We are a young automation firm. Our first customers are small packers who still place light pieces by hand and want a robot on their line this year. They need a delta picking robot that hangs in its own floor-standing frame and comes with a gripper. The pieces are round, and some have rough or pierced faces. Belts or tables may enter from any side.

The robot works in dry, heated rooms with no wash-down. It goes into existing buildings through ordinary doors. Customers add their own guards and need fixing points for them. A cabinet supplied separately holds the controls, and all its lines must plug in at one place. If current or air fails, the piece must stay gripped and the arms must not fall. A runaway arm must be caught inside the machine. Customers will change tools, so the tool face is standard.

This is a mid-priced product: cost matters, but less than reliable picking. We have a general metal workshop with welding and assembly. Outside firms offer casting, moulding, sheet work, machining, printing, extrusion, coating and catalogue parts.

| Need | Target or limit |
|---|---|
| Volume | 20 a year |
| Payload | 2 kg at 2 g; 0.1 kg at 10 g |
| Rate | 100 picks/min, 0.1 kg moved 300 mm and lifted 25 mm |
| Pieces | 27 to 32 mm across |
| Working room at the gripper's tip | 900 mm across, from 700 to 900 mm above the floor |
| Repeatability | 0.5 mm |
| Opening on each side | 1,300 mm wide, from 400 to 1,200 mm above the floor |
| Space | 2.0 x 2.0 m, 2.4 m high |
| Door | 900 mm wide |
| Mass | 550 kg |
| Supplies | 230 V, 3 kW; air at 6 bar |
| Tool face | ISO 9409-1-31.5-4-M5 |

# The design

**What the brief asks of the machine**

Lifting 2 kg at 2 g means carrying three times its weight. With about 0.95 kg of platform and gripper, and 0.5 kg for half the rods and springs and most of the valve, that is 3.45 kg x 29.4 m/s² = 101 N. The light pick is the fast case: 1.55 kg x 98 m/s² = 152 N, reversing at every move.

**Design decisions**

1. **The working room sets the linkage.** The arms are 345 mm long, the rods 800 mm, and the shoulders 1,668 mm above the floor on a radius of 205 mm. The arms swing from +40° to -85°. At 450 mm from the middle, the upper arm limit puts the gripper's tip at 931 mm and the lower one at 664 mm, which is 267 mm of height. Rods of 700 mm would leave 194 mm, short of the 200 mm asked.

2. **Rod joints that swing far enough.** At the rim a rod leans asin(450/800) = 34° sideways. Ordinary rod ends allow roughly 15°. I use open sockets on 13 mm balls, which swing 44°. Two springs across each rod pair pull the sockets on with about 81 N each. The price is that a hard knock from the side can take a rod off. Safety cords must tie each rod to arm and platform; their strength and weight have to be worked out.

3. **Light rods and arms.** The rods are pultruded carbon tube, 12 x 8 mm. They buckle at π² x 130,000 x 817 / 800² = 1,640 N, against an estimated working load of about 300 N. Aluminium of the same size would add about 50 g a rod. The upper arms are carbon tube of 50 x 47 mm, bonded to milled aluminium ends.

4. **Torque and speed at the shoulder.** A 1 kW servo gives 3.2 N m at 3,000 rpm. Through a 20:1 planetary reducer that is about 60 N m rated, 180 N m peak and 900°/s, or 5.4 m/s at the elbow.
   - Full payload, if one arm took it all: 101 N x 0.346 m = 35 N m. A 10:1 reducer would give just 30 N m rated.
   - Fast pick: 152 N x 0.346 m = 53 N m, plus about 0.18 kg m² x 283 rad/s² = 51 N m for arm and rotor. That makes 104 N m of the 180.
   - The reducer is rated at 270 N m. Its output bearings take 430 N m of tilt, so the arm needs no second bearing.

5. **Catching a runaway arm.** A polyurethane sleeve on each hub meets one of two posts 2.5° past the working range. The blow is estimated at 82 J and is still to be tested. Output bearings and ball studs must be checked after one.

6. **A head made from plate.** Three 35 mm aluminium brackets hang from a 15 mm ring, and a tie plate joins them lower down. A cast head would be one piece, but 20 a year don't repay its pattern. Dowels bring a bracket back to its place after a change.

7. **A frame that goes through a door.** A welded frame 1,750 mm square can't pass a 900 mm door, so the frame bolts together from steel box tube. Its largest weldment, a top beam with its braces, is 808 mm across. Full diagonals would cross the belts' openings, so 45° knee braces stiffen the corners. They meet the beams 229 mm from the middle, close to the two cross beams at 187 mm that carry the head.

8. **Stiffness over the head.** The robot weighs about 65 kg, or 320 N on each cross beam. A 110 x 110 x 4 mm steel tube 1.54 m long sags 0.04 mm under that. Aluminium of the same section would sag three times as much.

9. **Gripping pierced pieces.** A suction cup leaks on rough or pierced faces. I use a bought parallel gripper with four rubber-capped prongs. They hold 2 x 65 N x 0.8 = 104 N, and 2 kg lifted at 2 g asks 59 N. That takes a friction of about 0.45, still to be proved on dusty pieces; if they slip, a stronger gripper is needed.

10. **Failure of current or air.** The valve is bistable and has a non-return fitting at its inlet, so the jaws stay as they are while the trapped air lasts. Spring-applied motor brakes hold the arms. The valve sits on a forearm, which keeps the gripper's hoses short.

11. **Lines to the cabinet.** Motor cables are clipped to the brackets, rise through the ring and end at one panel on the right cross beam. It has six M23 couplings, two M8 couplings, an air union and an earth stud. The second M8 coupling is for switches on guards that open. A panel of 360 mm would be full without it, so this one is 440 mm long. The guard coupling has four pins, so the valve's five-pin plug can't go into it. Hose and valve lead follow arm 1, with loops at shoulder and elbow.

**Making 20 a year**

- Frame members: sawn tube, drilled in jigs, welded and powder coated. The tube walls are too thin for M10 threads, so 12 mm nut plates sit inside.
- End plates, nut plates, tie plate, cross shims and connector panel: laser cut. Threads are tapped afterwards.
- Base ring and brackets: routed from plate. The reducer's seat is bored on the lathe.
- Hubs, elbows, platform, fingers, motor adapters and valve clamp: milled aluminium, with open access for straight tools.
- Pillars, stop posts, gripper adapter, ball studs, socket ends and liners: turned.
- Bought: servos, reducers, gripper, valve, carbon tube, feet, plugs and fasteners.

**Putting it together and servicing it**

1. Stand one post, bolt beams and rails end on to it, and bring each further post against their ends, so that no member enters a closed gap.
2. Lower in the cross beams, which are 1 mm short at each end, and shim them.
3. Build the head on the bench: brackets, tie plate, stops, reducers, motors.
4. Pick the pillar shims, hoist the head onto its two dowel bushes and bolt it up. Then tighten the cross beams.
5. Screw on the arms, seat the rods, hook in the springs and tie on the safety cords.
6. Fit valve, hoses and panel. Pin each arm level and zero its encoder.

For service, rods come off once their springs and cords are undone, and a punch drives out worn liners. The bushes return the head to its place.

**Check against the brief**

| Target | Verdict |
|---|---|
| 20 a year | The processes suit it, as none needs a mould; hours, cost and the delivery times of servos and reducers, on which a robot this year depends, have to be worked out before release |
| 2 kg at 2 g, 0.1 kg at 10 g | To be tested at the rim, where slanted rods raise the forces; sums above leave reserve |
| 100 picks/min | To be tested, also for the motors' heat, as fast moves ask more than the rated 60 N m. Two transfers 0.22 s, four lifts 0.13 s and two jaw strokes 0.14 s make 0.49 s of the 0.6 s. At that pace the transfers would peak at 5.4 m/s, the elbow's own top speed. The controller therefore spreads the moves over the free 0.46 s: 10 x (0.35/0.46)² = 5.8 g, with peaks of 4.1 m/s and 60 N m and an effective 53 N m, but valve delay or a heavier gripper can use up that reserve |
| Pieces 27 to 32 mm | Met: 24 to 36 mm |
| Working room | Met with this gripper: 900 mm across, from 664 to 931 mm. The sprung one may be at most 31 mm longer |
| Repeatability 0.5 mm | To be tested. The reducer's 3 arcmin alone is 0.30 mm at the elbow, and each ball joint adds about 0.06 mm of play. With two joints that is 0.42 mm an arm, before the rods' slant and the frame's sway. The error at the tip has to be calculated over the whole room; above 0.5 mm, the reducers need less backlash |
| Side openings | Met: 1,530 mm wide, from 360 to 1,355 mm |
| Space | Met: 1,750 x 1,750 x 2,170 mm |
| Door | Met: 808 mm |
| Mass 550 kg | Met: 465 kg, from 310 kg of tube, 90 kg of plates and fasteners and 65 kg of robot |
| Supplies | 230 V and air at 6 bar: met. 3 kW: to be tested, as three 1 kW motors give that at their shafts, before losses. The controller caps the drives' draw at 2.8 kW together, which leaves 0.2 kW for brakes, valve and controls; whether the picks keep their pace under that cap is part of the test |
| Tool face | Met: four M5 threads on a 31.5 mm circle, 20 mm pilot, 5 mm pin |
| Grip and arms on failure | Arms: brakes provided. One arm alone would need 3.45 kg x 9.8 m/s² x 0.346 m = 12 N m, or 0.6 N m at its motor, plus its own weight; the maker must confirm a brake torque above that. Grip: missed, as the trapped air leaks off in time; the gripper needs a closing spring that holds 2 kg without air. How long the air holds is to be tested |
| Runaway arm | Stops provided; to be tested, once the force on their M8 screws and on the output bearings is calculated |
| Guards | M8 threads provided; the robot must not run among people without panes. Bolted panes need no switch; one that opens by hand needs a switch that stops the drives, and the connector panel has a coupling for its line. Where all panes are bolted, a bridging plug closes that line |

The ball joints run dry and unsealed, which suits a dry room but makes the liners wearing parts. An endurance run must show how many picks they last, to set when they are changed. The drives have no covers either, so this machine stays out of wet rooms.

**To do next**

The model that follows has neither of these yet, and both hold up its release.

1. Size and pull-test the cords.
2. Pick the sprung gripper; redo weights and reach.

design.py (build123d, millimetres) builds the pieces and their assembly, and ends with product, the parts list, where each made piece names the folder of its shop programs. Its other words: bodies: what moves as one, the first standing still; joins: how the copies of a body hold; joints: a tree, each at 0 in the pose drawn; loops: pins that close a linkage; couples: gears, screws, belts and cables; springs: their two ends; cables: drawn only; order: each copy with the way it comes from, and how far; show: about six seconds of the product at work; yearly: how many are made in a year; spec: the ratings, loads, sizes and flows of such a product; drives: what moves each axis; tools: tool points with their payload. Part 1 of 3:

FILE: design.py
"""Three-arm delta robot with a finger gripper, hung in a bolted, knee-braced steel frame."""

import math

from build123d import *


# ---- Frame
FRAME = 1750  # square, over the posts
POST, WALL, CORNER = 110, 4, 8
POST_Z, POST_L = 66, 2100
CAP, CAP_T, FOOT_PLATE_T = 104, 4, 12
BEAM_W, BEAM_H, BEAM_Z = 100, 130, 2048
BRACE, BRACE_Z, BRACE_ANGLE = 80, 1455, 45
RAIL, RAIL_Z = 70, 280
LIGHT_WALL, LIGHT_CORNER = 3, 6  # braces and rails
CROSS_X = 187
PLATE_T, PLATE_R, BOLT_EDGE = 8, 4, 20
VENT_D, PLUG_D, PLUG_AT = 10, 12, 20  # vents and plug welds
NUT_T, NUT_EDGE, FRAME_SCREW_L = 12, 13, 25  # nut plates inside the tubes
# Bolted joints: width of the end plate, pitch of the three screws in a row, distance between the two rows
BEAM_JOINT, BRACE_JOINT, RAIL_JOINT, CROSS_JOINT = (100, 25, 190), (100, 25, 180), (90, 25, 120), (110, 37, 180)
BRACE_PLATE_Z = 1465
POST_JOINTS = ((BEAM_JOINT, BEAM_Z), (BRACE_JOINT, BRACE_PLATE_Z), (RAIL_JOINT, RAIL_Z))
SHIM_T = 1  # a cross beam is so much short at each end, and a pillar at its foot; shims, picked at assembly, make it up
GUARD_M, GUARD_Z = 8, (420, 1860)  # threads in the posts, and midway along beams and rails, for the holders of guard panes, which the robot needs at work among people
PAD_X, PAD_Y, PAD_W, PAD_L, PAD_H = 167, 115, 50, 80, 40
FOOT_M, FOOT_STUD, FOOT_D, FOOT_H, FOOT_AF, FOOT_BALL, FOOT_NUT_H = 16, 80, 80, 35, 24, 21, 14.8  # the post stands on the lock nut as well as on its plate's thread
POST_AT = (FRAME - POST) / 2
SPAN = FRAME - 2 * POST
BEAM_L = SPAN - 2 * PLATE_T
CROSS_L = 2 * POST_AT - BEAM_W - 2 * (PLATE_T + SHIM_T)
BRACE_RISE = BEAM_Z - BEAM_H / 2 - BRACE_Z
BRACE_L = BRACE_RISE / math.sin(math.radians(BRACE_ANGLE))
PAD_Z = BEAM_Z - POST / 2 - PAD_H

# ---- Connector panel, an angle that stands on the right cross beam
PANEL_W, PANEL_H, PANEL_L, PANEL_T, PANEL_X, PANEL_Y = 42, 58, 440, 3, 184, -150
PANEL_SCREWS = [(28, y) for y in (-140, -60, 60, 140)]
PANEL_ROW, PANEL_PITCH = 34, 40
GUARD_AT, EARTH_AT, LEAD_AT, AIR_AT, *MOTOR_LINES = (k * PANEL_PITCH for k in range(-5, 5))
POWER_AT, SIGNAL_AT = MOTOR_LINES[::2], MOTOR_LINES[1::2]
M23_D, BULKHEAD_D, M8_D = 23, 12, 10
M23_NOSE, M23_TAIL, BULKHEAD_NOSE, BULKHEAD_TAIL, M8_NOSE, M8_TAIL = 19, 38, 20, 10, 12, 12

# ---- Linkage
STATIONS = (210, 330, 90)  # azimuths of the three arms
SHOULDER_R = 205
ARM, DROP = 345, 27  # elbow balls: along the arm's tube, and below it
FOREARM, PAIR, PLATFORM_R = 800, 100, 50
ARM_UP, ARM_DOWN = 40, -85
SIDE_SWING, FOLD, SLOPE = 44, (15, 165), (75, 165)  # of a rod: out of its arm's plane, from its arm's line, and down from the outward level
POSE = Vector(70, -10, 895)  # middle of the platform

# ---- Head
PILLAR_D, PILLAR_H = 35, 45
PILLAR_SPIGOT, PILLAR_SPIGOT_L, PILLAR_PLAY, PILLAR_HOLE = 25, 5, 0.2, 14.5  # in the base ring
BUSH_D, BUSH_BORE, BUSH_L, BUSH_SEAT = 18, 14, 14, 9  # dowel bushes between two pillars and their pads
WASHER = (13, 24, 2.5)  # under the base screws
BASE_D, BASE_HOLE, BASE_T = 475, 200, 15
BRACKET_T, BRACKET_SIDE, BRACKET_H, BOSS_D, BRACKET_BLEND, BRACKET_ROUND = 35, 50, 225, 200, 20, 4
BRACKET_IN, BRACKET_OUT = -97, 15  # edges of the neck, from the shoulder axis
LEDGE_X, LEDGE_Y, LEDGE_H, LEDGE_R = -118, 75, 12, 6.5
RECESS_D, RECESS_H = 160, 14
BRACKET_SCREWS, BRACKET_DOWELS = (-68, -44, -12), (-86, 5)
DOWEL_D, DOWEL_L = 6, 20
DOWEL_FIT, DOWEL_SLOT = 0.02, 2  # a dowel is so tight in one piece and so free in the other; a second one sits in a slot so much longer
ROUTED_PLAY = 0.1  # of a dowel or spigot in a routed slot or seat
TIE_T, TIE_R, TIE_HOLE, TIE_OVER, TIE_SCREW_R, TIE_SCREWS = 10, 101, 60, 4, 95, (58, 77)
BASE_Z = PAD_Z - PILLAR_H - BASE_T
SHOULDER_Z = BASE_Z - BRACKET_H
BRACKET_MID = BRACKET_SIDE + BRACKET_T / 2

# ---- End stops and zero. The sleeve on the hub's stem stops an arm at full speed, with its forearm, the platform and the payload
STOP_R, STOP_D, STOP_H, STOP_FLOOR, STOP_SINK = 86, 28, 24, 13.5, 14
STOP_SPIGOT, STOP_SPIGOT_L, STOP_SEAT = 16, 3, 3.5
STEM_R, STEM_D, LUG_W, LUG_T, LUG_BLEND = 82, 20, 36, 24, 20
SLEEVE_D, SLEEVE_BORE, SLEEVE_H = 70, 19, 19
OVERRUN = 2.5  # from the end of the range until the sleeve touches a post
STOP_PAST = OVERRUN + math.degrees(math.acos((STOP_R**2 + STEM_R**2 - (STOP_D + SLEEVE_D) ** 2 / 4) / (2 * STOP_R * STEM_R)))
STOP_ANGLES = (180 + ARM_UP + STOP_PAST, 180 + ARM_DOWN - STOP_PAST)
ZERO_AT, ZERO_D, ZERO_DEPTH = (-STEM_R, 0), 8, 12  # a gauge pin through the stem into the bracket holds the arm level while its encoder is zeroed

# ---- Reducer, flange size 110; z runs from its seat toward the motor
REDUCER_D, REDUCER_FLANGE, REDUCER_FLANGE_T, REDUCER_PCD, REDUCER_L = 110, 145, 8, 135, 100
OUTPUT_Z, OUTPUT_D, OUTPUT_PILOT, OUTPUT_PCD = -29, 80, 40, 63
INPUT_PILOT, INPUT_PCD, INPUT_TURN = 70, 95, 25
RING_D, FAST_RATIO, SLOW_RATIO = 84, 5, 4  # gearing
MAIN_BEARING, MAIN_BEARING_Z = (80, 100, 10), (-10, 34)
SEAL_LIP, SEAL_PRESS = 0.8, 0.2  # how far the free seal stands into shaft and housing
INPUT_BEARING, INPUT_BEARING_Z = (35, 62, 14), 76
CLAMP_X, CLAMP_Z, CLAMP_SEAT = 15.5, 114, 7  # screw of the input hub
ADAPTER, ADAPTER_CORNERS, ADAPTER_T, ADAPTER_BORE, ADAPTER_FLOOR, ADAPTER_RECESS, KEY_HOLE = 104, 124, 29, 56, 14, 4, 10
REDUCER_SEAT = BRACKET_SIDE + BRACKET_T - RECESS_H

# ---- Servo motor, 84 frame; z runs from its flange to the rear
MOTOR, MOTOR_L, MOTOR_FLANGE_T, MOTOR_PILOT, MOTOR_PCD, SHAFT_D, SHAFT_L = 84, 160, 10, 80, 100, 19, 40
END_CAP_D, END_CAP_L = 72, 23
SOCKET_X, SOCKET_Y, SOCKET_Z, PLUG_L = 15, 71, 115, 70
FRONT_BEARING, FRONT_BEARING_Z, REAR_BEARING, REAR_BEARING_Z = (20, 47, 14), 2, (15, 35, 11), 106
STATOR_D, ROTOR_D, STACK_Z, STACK_L = 76, 44, 31, 60
BRAKE_D, BRAKE_Z, BRAKE_L, ENCODER_D, ENCODER_Z, ENCODER_L = 66, 120, 32, 48, 160, 18

# ---- Upper arm
HUB_D, HUB_FACE, HUB_BORE, HUB_FLOOR, HUB_PILOT_H = 92, 35, 76, 12, 5
HUB_SEAT = -(REDUCER_SEAT + OUTPUT_Z)
DIAMOND_L, DIAMOND_LAND, DIAMOND_ANGLE = 8, 1, 60  # head of the hub's dowel, which slides into the output flange's 6 H7 hole
NOSE_W, NOSE_X, COLLAR_D, TUBE_X = 58, 50, 56, 55
TUBE_D, TUBE_BORE, SPIGOT_L, SPIGOT_BORE, GLUE = 50, 47, 45, 40, 0.2
ELBOW_T, ELBOW_BALL_Z, ELBOW_BLEND, ELBOW_END, LOBE_H, LOBE_R = 32, 20, 6.5, 4, 11, 4
SEAT_W = 44  # between the seats of two ball studs
TUBE_L = ARM - ELBOW_BALL_Z - TUBE_X

# ---- Forearm
BALL_D, NECK_D, NECK_R, NECK_L, TAPER_L = 13, 6, 2, 10, 17
STUD_D, STUD_AF, STUD_FLAT, STUD_M, STUD_THREAD = 11, 9, 6, 8, 16
RELIEF_D, RELIEF_FLOOR, RELIEF_W, RELIEF_R = 6, 1.5, 3.2, 1  # thread relief after DIN 76-B
STUD_REACH = (PAIR - SEAT_W) / 2
CUP_D, CUP_RIM, CUP_FLOOR, CUP_BLEND, CUP_STEP, CUP_HOLE = 22, 0.5, 6.5, 3, 14, 8
LINER_D, LINER_PRESS, LINER_PLAY, LINER_HOLE = 15, 0.04, 0.1, 6
ROD_D, ROD_BORE, SHANK_L, ROD_SPIGOT_L = 12, 8, 56, 25
ANCHOR_Z, ANCHOR_SEAT, ANCHOR_FLAT, ANCHOR_EYE = 40, 5, 8, 7
EYE_D, EYE_WIRE = 4, 3
SPRING_D, SPRING_WIRE, SPRING_COILS, SPRING_FREE = 14, 2.2, 20, 63  # wound without initial tension
SPRING_L = PAIR - 2 * (ANCHOR_SEAT + ANCHOR_EYE)
ROD_L = FOREARM - 2 * SHANK_L

# ---- Platform and tool; the tool face is ISO 9409-1-31.5-4-M5
PLATFORM_T, PLATFORM_TIP, PLATFORM_BLEND, PLATFORM_TIP_R, PLATFORM_WINDOW, PLATFORM_WINDOW_R = 14, 8, 40, 2, 12, 36
TOOL_PCD, TOOL_PILOT, TOOL_PIN, TOOL_PIN_L, TOOL_TURN = 31.5, 20, 5, 12, 30
DISC_D, DISC_T, DISC_SPIGOT, DISC_FLOOR = 56, 12, 3, 6.5
GRIPPER_W, GRIPPER_T, GRIPPER_H, GRIPPER_PILOT, GRIPPER_SCREW_X = 64, 34, 62, 14, 22
GUIDE_W, GUIDE_T, GUIDE_H = 56, 22, 10
PINION_D = 4
PORTS = ((-22, -20), (-11, -44))  # on the gripper's back: x, z
JAW_X, JAW_T, JAW_W, JAW_L, JAW_SCREWS, JAW_RANGE = 12, 8, 12, 20, (6, 14), (-2, 5)
FINGER_T, FINGER_STEP, FINGER_L, FINGER_OVER = 6, 2, 27, 18
TOE_W, TOE_H, TOE_BLEND = 28, 9, 2.5
PRONG_D, PRONG_L, PRONG_PITCH, PRONG_CAP_D = 4, 24, 20, 7  # the four prongs take round pieces of 24 to 36, and flat ones of 17 to 31
GROOVE, SWITCH_L, SWITCH_Z = 3, 22, -22  # sensor grooves, and the switch that tells the controller of a grip
DISC_SLOT_DEPTH = TOOL_PIN_L / 2 + 1
TOOL_DEPTH = PLATFORM_T / 2 + DISC_T + GRIPPER_H + GUIDE_H + JAW_L + FINGER_L - 5

# ---- Valve and hoses on forearm 1
VALVE_AT, VALVE_W, VALVE_H, VALVE_BACK, VALVE_FRONT, VALVE_SCREW_Y, VALVE_PORT_Z = 280, 15, 28, -45, 25, 7, 9
SADDLE_X, SADDLE_W, SADDLE_T, EAR_X, EAR_W, EAR_SCREW_X, SLIT, SLIT_END = -18, 22, 12, 15, 12, 11, 1.5, -13
HOSE_D, LEAD_D, SWITCH_LEAD_D, POWER_D, SIGNAL_D = 4, 3, 2, 10, 8
FITTING_H, NON_RETURN_H, ELBOW_H, ELBOW_REACH = 16.7, 24, 12, 18.5
ARM_TIES, ROD_TIES = (110, 275), (540, 660)

# ---- P-clips on the motor side of a bracket: the bundle's diameter, its place, and the way to the screw
POWER_CLIP, SIGNAL_CLIP = (POWER_D, (-75, 176), 70), (SIGNAL_D, (-80, 147), 250)
LOOP_CLIPS = [(HOSE_D + LEAD_D, (x, 112), 270) for x in (-75, -5)]
CLIP_W, CLIP_T, CLIP_RUBBER, CLIP_REACH = 12, 0.8, 1.5, {10: 13, 8: 12.5, 7: 12}
CLIP_LEGS, CLIP_UNDER = 2 * CLIP_T + 0.2, CLIP_T + CLIP_RUBBER

CLEAR = {3: 3.4, 4: 4.5, 5: 5.5, 6: 6.6, 8: 9, 10: 11, 12: 13.5}  # clearance holes
PITCH = {3: 0.5, 4: 0.7, 5: 0.8, 6: 1, 8: 1.25, 10: 1.5, 12: 1.75, 16: 2}
EDGE, FIT = 0.5, 0.03  # lead-in chamfers; play of a pilot
UP, DOWN = (Align.CENTER, Align.CENTER, Align.MIN), (Align.CENTER, Align.CENTER, Align.MAX)
O = (0, 0, 0)


def polar(r, angle):
    return r * math.cos(math.radians(angle)), r * math.sin(math.radians(angle))


def circle_of(d, count, start=0):
    return [polar(d / 2, start + 360 * k / count) for k in range(count)]


def at_stations(points):
    """Points given as (outward, sideways) for one arm, repeated for all three."""
    return [tuple(Vector(p).rotate(Axis.Z, a))[:2] for a in STATIONS for p in points]


def bolts(joint):
    _, pitch, rows = joint
    return [(i * pitch, j * rows / 2) for j in (-1, 1) for i in (0, -1, 1)]


def tangent(point, r, side):
    """Where a line from the point touches a circle about the origin."""
    return polar(r, math.degrees(math.atan2(point[1], point[0]) + side * math.acos(r / math.hypot(*point))))


def corners(sketch, *points):
    return [sketch.vertices().sort_by_distance((*p, 0))[0] for p in points]


def rims(part, d, z):
    """The round edges of that diameter at that height."""
    return [e for e in part.edges().filter_by(GeomType.CIRCLE) if abs(2 * e.radius - d) < 1e-4 and abs(e.center().Z - z) < 1e-4]


def drilled(d, depth, mouths, tip=0.18):
    """Blind holes with the drill's point, as a solid to subtract; each goes against the z of its mouth."""
    with BuildPart(mode=Mode.PRIVATE) as hole:
        Cylinder(d / 2, depth, align=DOWN)
        with Locations((0, 0, -depth)):
            Cone(0, d / 2, tip * d, align=DOWN)
    return [(m.location if isinstance(m, Plane) else Pos(*m)) * hole.part for m in mouths]


def tapped(d, depth, mouths):
    """Blind threads of that depth, with three pitches of core hole beyond them."""
    with BuildPart(mode=Mode.PRIVATE) as hole:
        Cylinder(d / 2, depth, align=DOWN)
        add(drilled(core(d), depth + 3 * PITCH[d], [(0, 0, 0)]))
    return [(m.location if isinstance(m, Plane) else Pos(*m)) * hole.part for m in mouths]


def core(d):
    return round(d - PITCH[d] + 0.01, 1)


def dowel_slot(d, at, angle, play=DOWEL_FIT):
    """It holds a dowel sideways only."""
    with BuildSketch() as slot:
        with Locations(at):
            SlotOverall(d + DOWEL_SLOT, d + play, rotation=angle)
    return slot.sketch


def turned(*profile):
    """A solid of revolution about z from (radius, z) corners."""
    with BuildPart(mode=Mode.PRIVATE) as solid:
        with BuildSketch(Plane.XZ):
            Polygon(*profile, align=None)
        revolve(axis=Axis.Z)
    return solid.part


def ring(bore, outside, z0, z1):
    return turned((bore / 2, z0), (outside / 2, z0), (outside / 2, z1), (bore / 2, z1))


REDUCER_SCREWS = circle_of(REDUCER_PCD, 8, 22.5)
OUTPUT_DOWEL, *OUTPUT_SCREWS = circle_of(OUTPUT_PCD, 8)
INPUT_SCREWS = circle_of(INPUT_PCD, 4, INPUT_TURN)
MOTOR_SCREWS = circle_of(MOTOR_PCD, 4, 45)
PILLARS = [(i * PAD_X, j * PAD_Y) for i in (-1, 1) for j in (-1, 1)]
BASE_SCREWS = at_stations([(SHOULDER_R + x, BRACKET_MID) for x in BRACKET_SCREWS])
BASE_DOWELS = at_stations([(SHOULDER_R + x, BRACKET_MID) for x in BRACKET_DOWELS])
BASE_SLOTS = [(DOWEL_D, at, station, ROUTED_PLAY) for at, station in zip(BASE_DOWELS[1::2], STATIONS)]
TIE_HOLES = at_stations([(TIE_SCREW_R, v) for v in TIE_SCREWS])
TOOL_SCREWS = circle_of(TOOL_PCD, 4, 45)
TOOL_PIN_AT = (0, TOOL_PCD / 2)
GRIPPER_SCREWS = [(-GRIPPER_SCREW_X, 0), (GRIPPER_SCREW_X, 0)]
PLATFORM_ARMS = [a - TOOL_TURN for a in STATIONS]
POST_HOLES = [(x, z + y - POST_Z, CLEAR[10]) for joint, z in POST_JOINTS for x, y in bolts(joint)] + [(0, z + s * PLUG_AT - POST_Z, PLUG_D) for _, z in POST_JOINTS for s in (-1, 1)]
BEAM_HOLES = [(s * CROSS_X + y, x, CLEAR[10]) for s in (-1, 1) for x, y in bolts(CROSS_JOINT)] + [(s * CROSS_X + k * PLUG_AT, 0, PLUG_D) for s in (-1, 1) for k in (-1, 1)]
PANEL_HOLES = [(y, M23_D + 0.6) for y in MOTOR_LINES] + [(AIR_AT, BULKHEAD_D + 0.6), (LEAD_AT, M8_D + 0.6), (GUARD_AT, M8_D + 0.6), (EARTH_AT, CLEAR[6])]
CROSS_HOLES = [(PANEL_Y + y, CROSS_X - PANEL_X - x) for x, y in PANEL_SCREWS]


# ---------------------------------------------------------------- frame
def box_tube(plane, w, h, wall, r, length):
    with BuildPart(mode=Mode.PRIVATE) as tube:
        with BuildSketch(plane):
            RectangleRounded(w, h, r)
            RectangleRounded(w - 2 * wall, h - 2 * wall, r - wall, mode=Mode.SUBTRACT)
        extrude(amount=length / 2, both=True)
    return tube.part


def make_post():
    with BuildPart() as post:
        add(box_tube(Plane.XY.offset(POST_L / 2), POST, POST, WALL, CORNER, POST_L))
        for face in (Plane.YZ.offset(POST / 2), Plane((0, POST / 2, 0), (-1, 0, 0), (0, 1, 0))):
            with BuildSketch(face):
                for x, z, d in POST_HOLES + [(0, z - POST_Z, GUARD_M) for z in GUARD_Z]:
                    with Locations((x, z)):
                        Circle(d / 2)
            extrude(amount=-WALL, mode=Mode.SUBTRACT)
    return post.part


def make_post_cap():
    with BuildPart() as cap:
        with BuildSketch():
            RectangleRounded(CAP, CAP, CORNER - (POST - CAP) / 2)
        extrude(amount=CAP_T)
    return cap.part


def make_foot_plate():
    with BuildPart() as plate:
        with BuildSketch():
            RectangleRounded(CAP, CAP, CORNER - (POST - CAP) / 2)
            Circle(FOOT_M / 2, mode=Mode.SUBTRACT)
        extrude(amount=FOOT_PLATE_T)
    return plate.part


def make_side_beam():
    with BuildPart() as beam:
        add(box_tube(Plane.YZ, BEAM_W, BEAM_H, WALL, CORNER, BEAM_L))
        Cylinder(GUARD_M / 2, BEAM_H, align=DOWN, mode=Mode.SUBTRACT)
    return beam.part


def make_carrier_beam():
    with BuildPart() as beam:
        add(make_side_beam())
        with BuildSketch(Plane.XZ.offset(-BEAM_W / 2)):
            for x, z, d in BEAM_HOLES:
                with Locations((x, z)):
                    Circle(d / 2)
        extrude(amount=WALL, mode=Mode.SUBTRACT)
    return beam.part


def make_cross_beam():
    with BuildPart() as beam:
        add(box_tube(Plane.YZ, POST, POST, WALL, CORNER, CROSS_L))
        with BuildSketch(Plane.XY.offset(POST / 2)):  # M4 for the connector panel
            with Locations(CROSS_HOLES):
                Circle(4 / 2)
        extrude(amount=-WALL, mode=Mode.SUBTRACT)
    return beam.part


def make_knee_brace():
    with BuildPart() as brace:
        add(box_tube(Plane.YZ, BRACE, BRACE, LIGHT_WALL, LIGHT_CORNER, BRACE_L + 2 * BRACE))
        for s in (-1, 1):
            split(bisect_by=Plane((s * BRACE_L / 2, 0, 0), z_dir=(*polar(-s, s * BRACE_ANGLE), 0)))
    return brace.part


def make_low_rail():
    with BuildPart() as rail:
        add(box_tube(Plane.YZ, RAIL, RAIL, LIGHT_WALL, LIGHT_CORNER, BEAM_L))
        Cylinder(GUARD_M / 2, RAIL, align=UP, mode=Mode.SUBTRACT)
    return rail.part


def end_plate(joint):
    width, _, rows = joint
    with BuildPart() as plate:
        with BuildSketch():
            RectangleRounded(width, rows + 2 * BOLT_EDGE, PLATE_R)
            Circle(VENT_D / 2, mode=Mode.SUBTRACT)
            with Locations(bolts(joint)):
                Circle(CLEAR[10] / 2, mode=Mode.SUBTRACT)
        extrude(amount=PLATE_T)
    return plate.part


def nut_plate(joint):
    _, pitch, rows = joint
    with BuildPart() as plate:
        with BuildSketch():
            RectangleRounded(2 * (pitch + NUT_EDGE), rows + 2 * NUT_EDGE, PLATE_R)
            with Locations(bolts(joint)):
                Circle(10 / 2, mode=Mode.SUBTRACT)
        extrude(amount=NUT_T)
    return plate.part


def make_beam_end_plate():
    return end_plate(BEAM_JOINT)


def make_brace_end_plate():
    return end_plate(BRACE_JOINT)


def make_rail_end_plate():
    return end_plate(RAIL_JOINT)


def make_cross_end_plate():
    return end_plate(CROSS_JOINT)


def make_cross_shim():
    """It drops in from above, and hangs on the top screws."""
    width, pitch, rows = CROSS_JOINT
    with BuildPart() as shim:
        with BuildSketch():
            RectangleRounded(width, rows + 2 * BOLT_EDGE, PLATE_R)
            with Locations([(pitch - width / 2, s * rows / 2) for s in (-1, 1)]):
                SlotCenterToCenter(width, CLEAR[10], mode=Mode.SUBTRACT)
        extrude(amount=SHIM_T)
    return shim.part


def make_beam_nut_plate():
    return nut_plate(BEAM_JOINT)


def make_brace_nut_plate():
    return nut_plate(BRACE_JOINT)


def make_rail_nut_plate():
    return nut_plate(RAIL_JOINT)


def make_cross_nut_plate():
    return nut_plate(CROSS_JOINT)


def make_mounting_pad():
    with BuildPart() as pad:
        Box(PAD_W, PAD_L, PAD_H, align=UP)
        Hole(12 / 2)
        add(drilled(BUSH_D + FIT, BUSH_SEAT, [Plane(O, z_dir=(0, 0, -1))], tip=0.3), mode=Mode.SUBTRACT)
        chamfer(rims(pad, BUSH_D + FIT, 0), 2 * EDGE)
    return pad.part


def on_panel(y):
    """A place in the row of couplings, on the panel's back; z points through it, toward the cabinet's plugs."""
    return Plane((0, y, PANEL_ROW), (0, 1, 0), (1, 0, 0))


def make_connector_panel():
    with BuildPart() as panel:
        with BuildSketch(Plane.XZ) as angle:
            Polygon((0, 0), (PANEL_W, 0), (PANEL_W, PANEL_T), (PANEL_T, PANEL_T), (PANEL_T, PANEL_H), (0, PANEL_H), align=None)
            fillet(corners(angle, (PANEL_T, PANEL_T)), PANEL_T)
            fillet(corners(angle, (0, 0)), 2 * PANEL_T)
        extrude(amount=PANEL_L / 2, both=True)
        fillet(panel.edges().filter_by(Axis.X).group_by(Axis.Z)[-1] + panel.edges().filter_by(Axis.Z).group_by(Axis.X)[-1], CORNER)
        for y, d in PANEL_HOLES:
            with Locations(on_panel(y)):
                Hole(d / 2)
        with Locations(PANEL_SCREWS):
            Hole(CLEAR[4] / 2)
    return panel.part


# ---------------------------------------------------------------- head
def make_pillar():
    """z = 0 stands on the shim."""
    top = PILLAR_H - SHIM_T
    with BuildPart() as pillar:
        Cylinder(PILLAR_D / 2, top, align=UP)
        Cylinder((PILLAR_SPIGOT - PILLAR_PLAY) / 2, PILLAR_SPIGOT_L, align=DOWN)
        with Locations((0, 0, top)):
            CounterBoreHole(PILLAR_HOLE / 2, (BUSH_D - DOWEL_FIT) / 2, BUSH_L / 2)
        chamfer(rims(pillar, PILLAR_D, 0) + rims(pillar, PILLAR_D, top) + rims(pillar, BUSH_D - DOWEL_FIT, top) + rims(pillar, PILLAR_SPIGOT - PILLAR_PLAY, -PILLAR_SPIGOT_L), EDGE)
    return pillar.part


def make_pillar_shim():
    with BuildPart() as shim:
        add(ring(PILLAR_SPIGOT, PILLAR_D, 0, SHIM_T))
    return shim.part


def make_dowel_bush():
    with BuildPart() as bush:
        add(ring(BUSH_BORE, BUSH_D, 0, BUSH_L))
        chamfer(rims(bush, BUSH_D, 0) + rims(bush, BUSH_D, BUSH_L), EDGE)
    return bush.part


PILLAR_SEAT = PILLAR_SPIGOT_L + 0.5


def make_base_ring():
    with BuildPart() as base:
        with BuildSketch():
            Circle(BASE_D / 2)
            Circle(BASE_HOLE / 2, mode=Mode.SUBTRACT)
            # the last holes let a driver reach the tie plate's screws
            for points, d in ((BASE_SCREWS, CLEAR[8]), (BASE_DOWELS[::2], DOWEL_D + DOWEL_FIT), (TIE_HOLES, CLEAR[8])):
                with Locations(points):
                    Circle(d / 2, mode=Mode.SUBTRACT)
        extrude(amount=BASE_T)
        for slot in BASE_SLOTS:
            extrude(dowel_slot(*slot), amount=BASE_T, mode=Mode.SUBTRACT)
            chamfer(base.edges(Select.LAST).group_by(Axis.Z)[0], EDGE)
        with Locations([(*p, BASE_T) for p in PILLARS]):
            CounterBoreHole(PILLAR_HOLE / 2, PILLAR_SPIGOT / 2, PILLAR_SEAT)
        chamfer(rims(base, PILLAR_SPIGOT, BASE_T) + rims(base, DOWEL_D + DOWEL_FIT, 0), EDGE)
        chamfer(rims(base, BASE_D, BASE_T) + rims(base, BASE_HOLE, BASE_T) + rims(base, BASE_D, 0) + rims(base, BASE_HOLE, 0), 2 * EDGE)
    return base.part


def bracket_outline():
    nose = (LEDGE_X, LEDGE_Y - LEDGE_H)
    with BuildSketch() as outline:
        Polygon((0, 0), (BRACKET_OUT, 0), (BRACKET_OUT, BRACKET_H), (BRACKET_IN, BRACKET_H), (BRACKET_IN, LEDGE_Y), (LEDGE_X, LEDGE_Y), nose, tangent(nose, BOSS_D / 2, 1), align=None)
        Circle(BOSS_D / 2)
        fillet(corners(outline, (BRACKET_OUT, BOSS_D / 2)), BRACKET_BLEND)
        fillet(corners(outline, (BRACKET_IN, LEDGE_Y)), LEDGE_R)
    return outline.sketch


def on_edge(x, y, z):
    return Plane((x, y, z), z_dir=(0, 1, 0))


def on_motor_side(clip):
    """A clip's place on the bracket: its bundle runs along y, and its screw stands on +x."""
    _, at, angle = clip
    return Plane((*at, -BRACKET_T), (*polar(1, angle), 0), (0, 0, -1)).location


def clip_screw(clip):
    return on_motor_side(clip) * Pos(CLIP_REACH[clip[0]], 0, 0)


CLIP_SEATS = [Plane(clip_screw(clip)) for clip in (POWER_CLIP, SIGNAL_CLIP, *LOOP_CLIPS)]
BRACKET_TOP_SCREWS = [(x, BRACKET_H, -BRACKET_T / 2) for x in BRACKET_SCREWS]
BRACKET_TOP_DOWELS = [(x, BRACKET_H, -BRACKET_T / 2) for x in BRACKET_DOWELS]
BRACKET_LEDGE_SCREWS = [(TIE_SCREW_R - SHOULDER_R, LEDGE_Y, BRACKET_SIDE - v) for v in TIE_SCREWS]
STOPS = [polar(STOP_R, a) for a in STOP_ANGLES]
BRACKET_THREAD, LEDGE_THREAD, STOP_THREAD, CLIP_THREAD, DOWEL_DEPTH = 22, 17, 16, 16, 12


def make_drive_bracket():
    """z = 0 is the face toward the arm."""
    with BuildPart() as bracket:
        extrude(bracket_outline(), amount=BRACKET_T, dir=(0, 0, -1))
        fillet([e for e in bracket.edges().filter_by(Plane.XY) if e.center().Y < BRACKET_H - 1], BRACKET_ROUND)
        with Locations((0, 0, -BRACKET_T)):
            Cylinder(RECESS_D / 2, RECESS_H, align=UP, mode=Mode.SUBTRACT)
        Hole((REDUCER_D + FIT) / 2)
        chamfer(rims(bracket, REDUCER_D + FIT, RECESS_H - BRACKET_T) + rims(bracket, RECESS_D, -BRACKET_T), 2 * EDGE)
        with Locations(REDUCER_SCREWS):
            Hole(5 / 2)
        add(tapped(8, BRACKET_THREAD, [on_edge(*p) for p in BRACKET_TOP_SCREWS]), mode=Mode.SUBTRACT)
        add(drilled(DOWEL_D - DOWEL_FIT, DOWEL_DEPTH + EDGE, [on_edge(*p) for p in BRACKET_TOP_DOWELS]), mode=Mode.SUBTRACT)
        add(tapped(5, LEDGE_THREAD, [on_edge(*p) for p in BRACKET_LEDGE_SCREWS]), mode=Mode.SUBTRACT)
        with Locations(STOPS):
            Cylinder(STOP_SPIGOT / 2, STOP_SEAT, align=DOWN, mode=Mode.SUBTRACT)
        add(tapped(8, STOP_THREAD, [(*p, -STOP_SEAT) for p in STOPS]), mode=Mode.SUBTRACT)
        add(drilled(ZERO_D, ZERO_DEPTH, [ZERO_AT]), mode=Mode.SUBTRACT)
        add(tapped(5, CLIP_THREAD, CLIP_SEATS), mode=Mode.SUBTRACT)
    return bracket.part


def tie_outline():
    points = at_stations([(TIE_R, BRACKET_SIDE - TIE_OVER), (TIE_R, BRACKET_SIDE + BRACKET_T + TIE_OVER)])
    with BuildSketch() as outline:
        Polygon(*points, align=None)
        fillet(outline.vertices(), PLATE_R)
    return outline.sketch


def make_tie_plate():
    with BuildPart() as plate:
        extrude(tie_outline(), amount=TIE_T)
        Hole(TIE_HOLE / 2)
        with Locations(TIE_HOLES):
            Hole(CLEAR[5] / 2)
    return plate.part


def adapter_outline():
    with BuildSketch() as outline:
        Rectangle(ADAPTER, ADAPTER)
        Circle(ADAPTER_CORNERS / 2, mode=Mode.INTERSECT)
    return outline.sketch


ADAPTER_THREAD = 17


def make_motor_adapter():
    with BuildPart() as adapter:
        extrude(adapter_outline(), amount=ADAPTER_T)
        Hole(ADAPTER_BORE / 2)
        Cylinder((INPUT_PILOT + FIT) / 2, ADAPTER_RECESS, align=UP, mode=Mode.SUBTRACT)
        with Locations((0, 0, ADAPTER_T)):
            Cylinder((MOTOR_PILOT + FIT) / 2, ADAPTER_RECESS, align=DOWN, mode=Mode.SUBTRACT)
        chamfer(rims(adapter, INPUT_PILOT + FIT, 0) + rims(adapter, MOTOR_PILOT + FIT, ADAPTER_T), EDGE)
        with Locations([(*p, ADAPTER_T) for p in INPUT_SCREWS]):
            CounterBoreHole(CLEAR[6] / 2, CLEAR[10] / 2, ADAPTER_T - ADAPTER_FLOOR)
        add(tapped(6, ADAPTER_THREAD, [(*p, ADAPTER_T) for p in MOTOR_SCREWS]), mode=Mode.SUBTRACT)
        with Locations(on_edge(CLAMP_X, 0, CLAMP_Z - REDUCER_L)):  # the key reaches the clamp screw through this hole
            Cylinder(KEY_HOLE / 2, ADAPTER, align=UP, mode=Mode.SUBTRACT)
    return adapter.part


# ---------------------------------------------------------------- reducer, bought
def make_reducer_housing():
    r, seat, nose = REDUCER_D / 2, MAIN_BEARING[1] / 2, BRACKET_SIDE - REDUCER_SEAT
    front, rear = (z + MAIN_BEARING[2] for z in MAIN_BEARING_Z)
    teeth, bearing, behind = RING_D / 2 + 0.2, INPUT_BEARING[1] / 2, INPUT_BEARING_Z + INPUT_BEARING[2]
    outside = [(r - 1, nose), (r, nose + 1), (r, 0), (REDUCER_FLANGE / 2, 0), (REDUCER_FLANGE / 2, REDUCER_FLANGE_T), (r, REDUCER_FLANGE_T), (r, 74), (r - 1.5, 75), (r - 1.5, 77), (r, 78), (r, REDUCER_L), (INPUT_PILOT / 2, REDUCER_L), (INPUT_PILOT / 2, REDUCER_L + 3)]
    inside = [(bearing - 4, REDUCER_L + 3), (bearing - 4, behind), (bearing, behind), (bearing, INPUT_BEARING_Z), (teeth, INPUT_BEARING_Z), (teeth, rear + 3), (seat - 3, rear + 3), (seat - 3, rear), (seat, rear), (seat, MAIN_BEARING_Z[1]), (seat - 3, MAIN_BEARING_Z[1]), (seat - 3, 30), (teeth, 30), (teeth, 4), (seat - 3, 4), (seat - 3, front), (seat, front), (seat, nose)]
    with BuildPart() as housing:
        add(turned(*outside, *inside))
        with Locations(REDUCER_SCREWS):
            Hole(CLEAR[5] / 2)
        add(tapped(6, 14, [(*p, REDUCER_L) for p in INPUT_SCREWS]), mode=Mode.SUBTRACT)
    return housing.part


def planets(ratio, count, z0, z1):
    """Planets at their pitch size, on their pins."""
    sun = RING_D / (ratio - 1)
    with BuildPart(mode=Mode.PRIVATE) as gears:
        with Locations([(*p, (z0 + z1) / 2) for p in circle_of((RING_D + sun) / 2, count)]):
            Cylinder((RING_D - sun) / 4 - 0.2, z1 - z0 - 4)
            Cylinder(5, z1 - z0)
    return gears.part


def make_reducer_output_flange():
    with BuildPart() as flange:
        add(turned((0, OUTPUT_Z + 7), (OUTPUT_PILOT / 2, OUTPUT_Z + 7), (OUTPUT_PILOT / 2, OUTPUT_Z), (OUTPUT_D / 2 - 1, OUTPUT_Z), (OUTPUT_D / 2, OUTPUT_Z + 1), (OUTPUT_D / 2, 3), (0, 3)))
        add(planets(SLOW_RATIO, 4, 3, 31))
        add(ring(30, OUTPUT_D, 31, MAIN_BEARING_Z[1] + MAIN_BEARING[2]))
        add(tapped(6, 16, [Plane((*p, OUTPUT_Z), z_dir=(0, 0, -1)) for p in OUTPUT_SCREWS]), mode=Mode.SUBTRACT)
        with Locations((*OUTPUT_DOWEL, OUTPUT_Z)):
            Cylinder(DOWEL_D / 2, DOWEL_DEPTH, align=UP, mode=Mode.SUBTRACT)
    return flange.part


def make_reducer_first_stage():
    sun = RING_D / (SLOW_RATIO - 1) / 2 - 0.1
    with BuildPart() as carrier:
        add(turned((0, 3.1), (sun, 3.1), (sun, 47), (38, 47), (38, 53), (0, 53)))
        add(planets(FAST_RATIO, 3, 53, 73))
    return carrier.part


def make_reducer_input_hub():
    sun, shaft, collar = RING_D / (FAST_RATIO - 1) / 2 - 0.1, INPUT_BEARING[0] / 2, 24
    with BuildPart() as hub:
        add(turned((0, 54), (sun, 54), (sun, 74), (shaft, 74), (shaft, CLAMP_Z - 8), (collar, CLAMP_Z - 8), (collar, CLAMP_Z + 8), (SHAFT_D / 2, CLAMP_Z + 8), (SHAFT_D / 2, 86), (0, 86)))
        with Locations((collar / 2, 0, REDUCER_L - 4)):
            Box(collar, SLIT, collar + 4, align=UP, mode=Mode.SUBTRACT)
        with Locations(on_edge(CLAMP_X, CLAMP_SEAT, CLAMP_Z)):
            Cylinder(CLEAR[8] / 2, collar, align=UP, mode=Mode.SUBTRACT)
            Cylinder(CLEAR[5] / 2, CLAMP_SEAT, align=DOWN, mode=Mode.SUBTRACT)
            Cylinder(5 / 2, 2 * collar, align=DOWN, mode=Mode.SUBTRACT)
    return hub.part


def bearing_ring(size, outer):
    bore, outside, width = size
    balls = bore + 0.32 * (outside - bore)
    with BuildPart() as race:
        add(ring(balls + 0.1, outside, 0, width) if outer else ring(bore, balls, 0, width))
    return race.part


def make_reducer_seal():
    r, out, w = MAIN_BEARING[0] / 2, MAIN_BEARING[1] / 2 + SEAL_PRESS, MAIN_BEARING[2]
    with BuildPart() as seal:
        add(turned((r + 2, 0), (out, 0), (out, w), (out - 2.5, w), (out - 2.5, 3), (r + 3.5, 3), (r + 3.5, w - 0.5), (r + 2, w - 0.5), (r - SEAL_LIP, 7.5), (r - SEAL_LIP, 6.5), (r + 2, 3)))
    return seal.part


# ---------------------------------------------------------------- servo motor, bought
def make_servo_housing():
    front, rear = FRONT_BEARING_Z + FRONT_BEARING[2], REAR_BEARING_Z + REAR_BEARING[2]
    a, b, end = FRONT_BEARING[1] / 2, REAR_BEARING[1] / 2, MOTOR_L + END_CAP_L
    with BuildPart() as housing:
        with BuildSketch():
            Rectangle(MOTOR, MOTOR)
            Circle(MOTOR_PCD / 2 + 6, mode=Mode.INTERSECT)
        extrude(amount=MOTOR_FLANGE_T)
        with BuildSketch(Plane.XY.offset(MOTOR_FLANGE_T)):
            Rectangle(MOTOR, MOTOR)
            with GridLocations(MOTOR, MOTOR, 2, 2):  # flutes for the flange screws
                Circle(16, mode=Mode.SUBTRACT)
        extrude(amount=MOTOR_L - MOTOR_FLANGE_T)
        for z in (REAR_BEARING_Z - 4, BRAKE_Z):  # seams of the rear shield and the brake's case
            with BuildSketch(Plane.XY.offset(z)):
                Rectangle(MOTOR, MOTOR)
                Rectangle(MOTOR - 2, MOTOR - 2, mode=Mode.SUBTRACT)
            extrude(amount=1.5, mode=Mode.SUBTRACT)
        Cylinder(MOTOR_PILOT / 2, 3, align=DOWN)
        Cylinder(END_CAP_D / 2, end, align=UP)
        fillet(rims(housing, END_CAP_D, end), 5)
        for s in (-1, 1):  # angled M23 sockets for power and encoder
            with Locations(on_edge(s * SOCKET_X, MOTOR / 2 - 6, MOTOR_L - 15)):
                Cylinder(11, SOCKET_Y - MOTOR / 2 + 6, align=UP)
            with Locations((s * SOCKET_X, SOCKET_Y, SOCKET_Z)):
                Cylinder(13, MOTOR_L - SOCKET_Z, align=UP)
                Cylinder(M23_D / 2, 10, align=DOWN)
        with Locations(MOTOR_SCREWS):
            Hole(CLEAR[6] / 2)
        room = [(0, -3), (11, -3), (11, 0), (a - 3, 0), (a - 3, FRONT_BEARING_Z), (a, FRONT_BEARING_Z), (a, front + 2), (STATOR_D / 2, front + 2), (STATOR_D / 2, REAR_BEARING_Z - 2), (b, REAR_BEARING_Z - 2), (b, rear), (b - 2, rear), (b - 2, BRAKE_Z), (BRAKE_D / 2 + 1, BRAKE_Z), (BRAKE_D / 2 + 1, ENCODER_Z - 4), (8, ENCODER_Z - 4), (8, ENCODER_Z), (END_CAP_D / 2 - 4, ENCODER_Z), (END_CAP_D / 2 - 4, end - 3), (0, end - 3)]
        add(turned(*room), mode=Mode.SUBTRACT)
    return housing.part


def make_servo_stator():
    r, out, z0, z1 = ROTOR_D / 2 + 0.5, STATOR_D / 2, STACK_Z, STACK_Z + STACK_L
    with BuildPart() as stator:
        add(turned((r, z0), (r + 2, z0), (r + 2, z0 - 10), (out - 3, z0 - 10), (out - 3, z0), (out, z0), (out, z1), (out - 3, z1), (out - 3, z1 + 10), (r + 2, z1 + 10), (r + 2, z1), (r, z1)))
    return stator.part


def make_servo_rotor():
    front, a, b = FRONT_BEARING_Z + FRONT_BEARING[2], FRONT_BEARING[0] / 2, REAR_BEARING[0] / 2
    z0, z1, end = STACK_Z, STACK_Z + STACK_L, ENCODER_Z + ENCODER_L - 4
    with BuildPart() as rotor:
        add(turned((0, -SHAFT_L), (SHAFT_D / 2 - 1, -SHAFT_L), (SHAFT_D / 2, 1 - SHAFT_L), (SHAFT_D / 2, -2), (a, -2), (a, front), (a + 3, front), (a + 3, z0), (ROTOR_D / 2, z0), (ROTOR_D / 2, z1), (b + 2.5, z1), (b + 2.5, REAR_BEARING_Z), (b, REAR_BEARING_Z), (b, BRAKE_Z + BRAKE_L), (5, BRAKE_Z + BRAKE_L), (5, end), (0, end)))
    return rotor.part


def make_servo_brake():
    with BuildPart() as brake:
        add(ring(REAR_BEARING[0] + 1, BRAKE_D, 0, BRAKE_L))
        add(ring(BRAKE_D - 12, BRAKE_D, 4, 9), mode=Mode.SUBTRACT)  # the gap round the friction disc
    return brake.part


def make_servo_encoder():
    with BuildPart() as encoder:
        Cylinder(ENCODER_D / 2, ENCODER_L, align=UP)
        Cylinder(5.2, ENCODER_L - 3, align=UP, mode=Mode.SUBTRACT)
    return encoder.part


def make_motor_plug():
    """z = 0 is the end of the socket's thread."""
    with BuildPart() as plug:
        add(turned((M23_D / 2, 9), (13.5, 9), (13.5, -12), (12, -13), (12, -38), (13, -39), (13, -50), (8, 9 - PLUG_L), (0, 9 - PLUG_L), (0, 0), (M23_D / 2, 0)))
    return plug.part


# ---------------------------------------------------------------- upper arm
def hub_outline(lug=False):
    tips = [(NOSE_X, s * NOSE_W / 2) for s in (-1, 1)]
    with BuildSketch() as outline:
        Polygon((0, 0), tangent(tips[0], HUB_D / 2, -1), *tips, tangent(tips[1], HUB_D / 2, 1), align=None)
        Circle(HUB_D / 2)
        if lug:
            with Locations((-STEM_R / 2, 0)):
                SlotCenterToCenter(STEM_R, LUG_W)
            fillet(corners(outline, (-HUB_D / 2, LUG_W / 2), (-HUB_D / 2, -LUG_W / 2)), LUG_BLEND)
    return outline.sketch


HUB_DOWEL, *HUB_SCREWS = [(-x, y) for x, y in (OUTPUT_DOWEL, *OUTPUT_SCREWS)]


def make_arm_hub():
    """The shoulder axis is z, the tube goes along x."""
    with BuildPart() as hub:
        extrude(Pos(0, 0, HUB_SEAT) * hub_outline(), amount=HUB_FACE - HUB_SEAT, dir=(0, 0, 1))
        extrude(Pos(0, 0, HUB_SEAT + SLEEVE_H) * hub_outline(lug=True), amount=LUG_T, dir=(0, 0, 1))
        with Locations((*ZERO_AT, HUB_SEAT)):
            Cylinder(STEM_D / 2, SLEEVE_H, align=UP)
            Hole(ZERO_D / 2)
        chamfer(rims(hub, STEM_D, HUB_SEAT), 2 * EDGE)
        with Locations((0, 0, HUB_SEAT)):
            Cylinder((OUTPUT_PILOT - FIT) / 2, HUB_PILOT_H, align=DOWN)
        with Locations(Plane.YZ.offset(NOSE_X)):
            Cylinder(COLLAR_D / 2, TUBE_X - NOSE_X, align=UP)
            Cylinder((TUBE_BORE - GLUE) / 2, TUBE_X - NOSE_X + SPIGOT_L, align=UP)
        chamfer(hub.faces().sort_by(Axis.X)[-1].edges() + rims(hub, OUTPUT_PILOT - FIT, HUB_SEAT - HUB_PILOT_H), EDGE)
        with Locations((0, 0, HUB_SEAT + HUB_FLOOR)):
            Cylinder(HUB_BORE / 2, 2 * HUB_D, align=UP, mode=Mode.SUBTRACT)
        chamfer(rims(hub, HUB_BORE, HUB_FACE), EDGE)
        with Locations(Plane.YZ):
            Cylinder(SPIGOT_BORE / 2, TUBE_X + SPIGOT_L, align=UP, mode=Mode.SUBTRACT)
        with Locations([(*p, HUB_SEAT) for p in HUB_SCREWS]):
            Cylinder(CLEAR[6] / 2, HUB_FLOOR, align=UP, mode=Mode.SUBTRACT)
        with Locations((*HUB_DOWEL, HUB_SEAT)):
            Cylinder((DOWEL_D - DOWEL_FIT) / 2, HUB_FLOOR, align=UP, mode=Mode.SUBTRACT)
        chamfer(rims(hub, DOWEL_D - DOWEL_FIT, HUB_SEAT), EDGE)
    return hub.part


def make_hub_dowel():
    """z = 0 is the hub's seat. The diamond head bears along y only: it clocks the hub, and leaves the centring to the pilot."""
    head, flank = DOWEL_D - DOWEL_FIT, math.tan(math.radians(DIAMOND_ANGLE / 2))
    tip = (math.sqrt(head**2 - DIAMOND_LAND**2) + DIAMOND_LAND / flank) / 2
    with BuildPart() as pin:
        Cylinder(head / 2, DIAMOND_L, align=DOWN)
        chamfer(rims(pin, head, -DIAMOND_L), 2 * EDGE)
        with BuildSketch():
            Polygon((tip * flank, 0), (0, tip), (-tip * flank, 0), (0, -tip), align=None)
        extrude(amount=-DIAMOND_L, mode=Mode.INTERSECT)
        Cylinder(DOWEL_D / 2, HUB_FLOOR, align=UP)
        chamfer(rims(pin, DOWEL_D, HUB_FLOOR), EDGE)
    return pin.part


def make_hub_plug():
    with BuildPart() as plug:
        add(ring(HUB_BORE - 6, HUB_BORE - 2.4, -12, 0))
        for z in (-4, -7, -10):
            add(ring(HUB_BORE - 3, HUB_BORE + 1.4, z, z + 1))
        Cylinder(HUB_BORE / 2 + 2, 3, align=UP)
        fillet(rims(plug, HUB_BORE + 4, 3), 1.5)
    return plug.part


def make_stop_post():
    with BuildPart() as post:
        Cylinder(STOP_D / 2, STOP_H, align=UP)
        Cylinder((STOP_SPIGOT - ROUTED_PLAY) / 2, STOP_SPIGOT_L, align=DOWN)
        chamfer(rims(post, STOP_SPIGOT - ROUTED_PLAY, -STOP_SPIGOT_L) + rims(post, STOP_D, STOP_H), EDGE)
        with Locations((0, 0, STOP_H)):
            CounterBoreHole(CLEAR[8] / 2, STOP_SINK / 2, STOP_H - STOP_FLOOR)
    return post.part


def make_stop_sleeve():
    """It is stretched over the hub's stem, and the bracket keeps it from creeping off."""
    with BuildPart() as sleeve:
        add(ring(SLEEVE_BORE, SLEEVE_D, 0, SLEEVE_H))
    return sleeve.part


def make_arm_tube():
    with BuildPart() as tube:
        add(ring(TUBE_BORE, TUBE_D, 0, TUBE_L))
    return tube.part


def elbow_outline():
    with BuildSketch() as outline:
        Circle(COLLAR_D / 2)
        Rectangle(SEAT_W, DROP + LOBE_H, align=(Align.CENTER, Align.MAX))
        fillet(outline.vertices().group_by(Axis.Y)[0], LOBE_R)
        fillet(corners(outline, *[(s * SEAT_W / 2, -math.sqrt(COLLAR_D**2 - SEAT_W**2) / 2) for s in (-1, 1)]), ELBOW_BLEND)
    return outline.sketch

ELBOW_SEATS = [Plane((s * SEAT_W / 2, -DROP, ELBOW_BALL_Z), z_dir=(s, 0, 0)) for s in (-1, 1)]
STUD_DEPTH = STUD_THREAD + 2.5  # the core holes of two studs meet


def make_elbow_fitting():
    """z = 0 meets the end of the tube; the ball studs screw in along x."""
    with BuildPart() as fitting:
        extrude(elbow_outline(), amount=ELBOW_T, dir=(0, 0, 1))
        chamfer(fitting.faces().sort_by(Axis.Z)[-1].edges(), 4 * EDGE)
        Cylinder((TUBE_BORE - GLUE) / 2, SPIGOT_L, align=DOWN)
        chamfer(rims(fitting, TUBE_BORE - GLUE, -SPIGOT_L), EDGE)
        with Locations((0, 0, -SPIGOT_L)):
            Cylinder(SPIGOT_BORE / 2, SPIGOT_L + ELBOW_T - ELBOW_END, align=UP, mode=Mode.SUBTRACT)
        add(tapped(STUD_M, STUD_DEPTH, ELBOW_SEATS), mode=Mode.SUBTRACT)
    return fitting.part


# ---------------------------------------------------------------- forearm
def stud_section():
    """Radius along x, the ball's middle at the origin."""
    end, neck = STUD_REACH + STUD_THREAD, math.sqrt(BALL_D**2 - NECK_D**2) / 2
    with BuildSketch() as section:
        with BuildLine():
            ThreePointArc((0, -BALL_D / 2), (BALL_D / 2, 0), (NECK_D / 2, neck))
            Polyline((NECK_D / 2, neck), (NECK_D / 2, NECK_L), (STUD_D / 2, TAPER_L), (STUD_D / 2, STUD_REACH), (RELIEF_D / 2, STUD_REACH), (RELIEF_D / 2, STUD_REACH + RELIEF_FLOOR), (STUD_M / 2, STUD_REACH + RELIEF_W), (STUD_M / 2, end - 1), (STUD_M / 2 - 1, end), (0, end), (0, -BALL_D / 2))
        make_face()
        fillet(corners(section, (NECK_D / 2, neck), (NECK_D / 2, NECK_L)), NECK_R)
        fillet(corners(section, (RELIEF_D / 2, STUD_REACH), (RELIEF_D / 2, STUD_REACH + RELIEF_FLOOR)), RELIEF_R)
    return section.sketch


STUD_FLAT_Z = STUD_REACH - 2 - STUD_FLAT / 2


def make_ball_stud():
    with BuildPart() as stud:
        revolve(Plane.XZ * stud_section(), axis=Axis.Z)
        with Locations([(s * (STUD_AF + STUD_D) / 2, 0, STUD_FLAT_Z) for s in (-1, 1)]):
            Box(STUD_D, STUD_D, STUD_FLAT, mode=Mode.SUBTRACT)
    return stud.part


def socket_section():
    r, end, root = (ROD_BORE - GLUE) / 2, SHANK_L + ROD_SPIGOT_L, math.sqrt(CUP_D**2 - ROD_D**2) / 2
    with BuildSketch() as section:
        with BuildLine():
            ThreePointArc((0, -CUP_D / 2), (CUP_D / 2, 0), (ROD_D / 2, root))
            Polyline((ROD_D / 2, root), (ROD_D / 2, SHANK_L), (r, SHANK_L), (r, end - EDGE), (r - EDGE, end), (0, end), (0, -CUP_D / 2))
        make_face()
        fillet(corners(section, (ROD_D / 2, root)), CUP_BLEND)
    return section.sketch


def make_socket_end():
    """The ball's middle is the origin, the rod goes along z, and the cup opens to -x."""
    with BuildPart() as end:
        revolve(Plane.XZ * socket_section(), axis=Axis.Z)
        with Locations((-CUP_RIM, 0, CUP_STEP)):
            Box(CUP_D, 2 * CUP_D, 2 * CUP_D, align=(Align.MAX, Align.CENTER, Align.MAX), mode=Mode.SUBTRACT)
        with Locations((-ANCHOR_SEAT, 0, ANCHOR_Z)):
            Box(ROD_D, ROD_D, ANCHOR_FLAT, align=(Align.MAX, Align.CENTER, Align.CENTER), mode=Mode.SUBTRACT)
        with Locations(Plane.YZ.offset(CUP_FLOOR)):
            Cylinder(LINER_D / 2, CUP_D, align=DOWN, mode=Mode.SUBTRACT)
            Cylinder(CUP_HOLE / 2, CUP_D, mode=Mode.SUBTRACT)  # a punch through this hole pushes out a worn liner
        with Locations(Plane((0, 0, ANCHOR_Z), z_dir=(1, 0, 0))):
            Cylinder(4 / 2, 2 * ROD_D, mode=Mode.SUBTRACT)
    return end.part


def make_socket_liner():
    """The cup backs it over its whole length, and the press closes the race to 0.06 of play on the ball."""
    race = (BALL_D + LINER_PLAY) / 2
    with BuildPart() as liner:
        with BuildSketch(Plane.XZ):
            with Locations((LINER_HOLE / 2, -CUP_RIM)):
                Rectangle((LINER_D + LINER_PRESS - LINER_HOLE) / 2, CUP_FLOOR + CUP_RIM, align=Align.MIN)
            Circle(race, mode=Mode.SUBTRACT)
            Rectangle(race, CUP_RIM, align=(Align.MIN, Align.MAX), mode=Mode.SUBTRACT)
        revolve(axis=Axis.Z)
        chamfer(rims(liner, LINER_D + LINER_PRESS, CUP_FLOOR), EDGE)
    return liner.part


def make_forearm_tube():
    with BuildPart() as tube:
        add(ring(ROD_BORE, ROD_D, 0, ROD_L))
    return tube.part


def make_spring_anchor():
    """An eye screw: the spring's hook swivels in its round ring, however that stands when the thread is tight."""
    with BuildPart() as anchor:
        with BuildSketch():
            RegularPolygon(3, 6, major_radius=False)
        extrude(amount=2)
        Cylinder(4 / 2, 8, align=DOWN)
        with Locations(on_edge(0, 0, ANCHOR_EYE - EYE_D / 2)):
            Torus((EYE_D + EYE_WIRE) / 2, EYE_WIRE / 2)
    return anchor.part


def make_forearm_spring():
    with BuildPart() as spring:
        add(ring(SPRING_D - 2 * SPRING_WIRE, SPRING_D, 0, SPRING_L))
    return spring.part


# ---------------------------------------------------------------- platform and tool
def platform_outline():
    reach = PLATFORM_R + PLATFORM_TIP
    with BuildSketch() as outline:
        for a in PLATFORM_ARMS:
            Rectangle(reach, SEAT_W, rotation=a, align=(Align.MIN, Align.CENTER))
        fillet(outline.vertices().sort_by_distance((0, 0, 0))[:3], PLATFORM_BLEND)
        fillet(outline.vertices().sort_by_distance((0, 0, 0))[-6:], PLATFORM_TIP_R)
    return outline.sketch


PLATFORM_SEATS = [Plane(Vector(PLATFORM_R, s * SEAT_W / 2).rotate(Axis.Z, a), z_dir=Vector(0, s).rotate(Axis.Z, a)) for a in PLATFORM_ARMS for s in (-1, 1)]
PLATFORM_WINDOWS = [tuple(Vector(PLATFORM_WINDOW_R, s * 11).rotate(Axis.Z, a))[:2] for a in PLATFORM_ARMS for s in (-1, 1)]


def make_platform():
    with BuildPart() as platform:
        extrude(platform_outline(), amount=PLATFORM_T / 2, both=True)
        Hole(TOOL_PILOT / 2)
        chamfer(rims(platform, TOOL_PILOT, -PLATFORM_T / 2), EDGE)
        for points, d in ((TOOL_SCREWS, 5), ([TOOL_PIN_AT], TOOL_PIN - DOWEL_FIT), (GRIPPER_SCREWS, CLEAR[8]), (PLATFORM_WINDOWS, PLATFORM_WINDOW)):
            with Locations(points):
                Hole(d / 2)
        add(tapped(STUD_M, STUD_DEPTH, PLATFORM_SEATS), mode=Mode.SUBTRACT)
    return platform.part


def make_gripper_adapter():
    """z = 0 meets the platform."""
    with BuildPart() as adapter:
        Cylinder(DISC_D / 2, DISC_T, align=DOWN)
        Cylinder((TOOL_PILOT - FIT) / 2, DISC_SPIGOT, align=UP)
        Cylinder((GRIPPER_PILOT - FIT) / 2, DISC_T + DISC_SPIGOT, align=DOWN)
        chamfer(adapter.edges().filter_by(GeomType.CIRCLE).group_by(Axis.Z)[0] + rims(adapter, TOOL_PILOT - FIT, DISC_SPIGOT), EDGE)
        with Locations([Plane((*p, -DISC_T), z_dir=(0, 0, -1)) for p in TOOL_SCREWS]):
            CounterBoreHole(CLEAR[5] / 2, CLEAR[8] / 2, DISC_T - DISC_FLOOR)
        with Locations(GRIPPER_SCREWS):
            CounterBoreHole(CLEAR[5] / 2, CLEAR[8] / 2, DISC_T - DISC_FLOOR)
        extrude(dowel_slot(TOOL_PIN, TOOL_PIN_AT, 90), amount=-DISC_SLOT_DEPTH, mode=Mode.SUBTRACT)
    return adapter.part


def make_gripper_body():
    """z = 0 is its top; the jaws slide along x."""
    with BuildPart() as body:
        with BuildSketch():
            RectangleRounded(GRIPPER_W, GRIPPER_T, 3)
            with Locations((-12, -GRIPPER_T / 2), (12, -GRIPPER_T / 2), (0, GRIPPER_T / 2)):
                Rectangle(GROOVE, 2 * GROOVE, mode=Mode.SUBTRACT)
        extrude(amount=-GRIPPER_H)
        with Locations((0, 0, -GRIPPER_H)):
            Box(GUIDE_W, GUIDE_T, GUIDE_H, align=DOWN)
            Box(GUIDE_W, JAW_W + 4.1, GUIDE_H - 2.95, align=DOWN, mode=Mode.SUBTRACT)
            Box(GUIDE_W, JAW_W + 0.1, GUIDE_H, align=DOWN, mode=Mode.SUBTRACT)
        Cylinder(GRIPPER_PILOT / 2, DISC_SPIGOT + 1, align=DOWN, mode=Mode.SUBTRACT)
        with Locations((0, 0, -GRIPPER_H)):
            Cylinder(1.5, 6.05, align=UP, mode=Mode.SUBTRACT)
        with Locations((0, 0, 4.95 - GRIPPER_H)):  # room for the pinion's collar
            Cylinder(PINION_D / 2 + 0.1, 1.1, align=UP, mode=Mode.SUBTRACT)
        add(tapped(5, 12, GRIPPER_SCREWS), mode=Mode.SUBTRACT)
        add(tapped(5, 6, [on_edge(x, GRIPPER_T / 2, z) for x, z in PORTS]), mode=Mode.SUBTRACT)
    return body.part


def make_gripper_switch():
    """It lies in the groove on the gripper's back; its lead leaves along z."""
    with BuildPart() as switch:
        with Locations((GROOVE - SWITCH_L / 2, 0, 0)):
            Box(SWITCH_L, GROOVE, GROOVE, align=DOWN)
        Box(2 * GROOVE, GROOVE, GROOVE, align=UP)
    return switch.part


def make_gripper_jaw():
    """The origin lies on the finger's seat, level with the underside of the guide."""
    with BuildPart() as jaw:
        with Locations((-JAW_T / 2, 0, 3)):
            Box(JAW_T, JAW_W, JAW_L + 3, align=DOWN)
        with Locations((0, 0, 3)):
            Box(2 * JAW_T, JAW_W + 4, GUIDE_H - 3.05, align=UP)
        with Locations((-JAW_T, PINION_D / 2 + 0.1, GUIDE_H - 3.05)):  # the rack
            Box(JAW_X - 2, JAW_W / 2 + 2 - PINION_D / 2 - 0.1, 3, align=(Align.MAX, Align.MIN, Align.MIN))
        with Locations((0, -JAW_W / 2 + 2, 5)):  # room for the pinion and the other jaw's rack
            Box(2 * JAW_T, JAW_W + 1, GUIDE_H, align=UP, mode=Mode.SUBTRACT)
        with Locations([Plane((-JAW_T, 0, -z), z_dir=(1, 0, 0)) for z in JAW_SCREWS]):
            Cylinder(3 / 2, JAW_T, align=UP, mode=Mode.SUBTRACT)
    return jaw.part
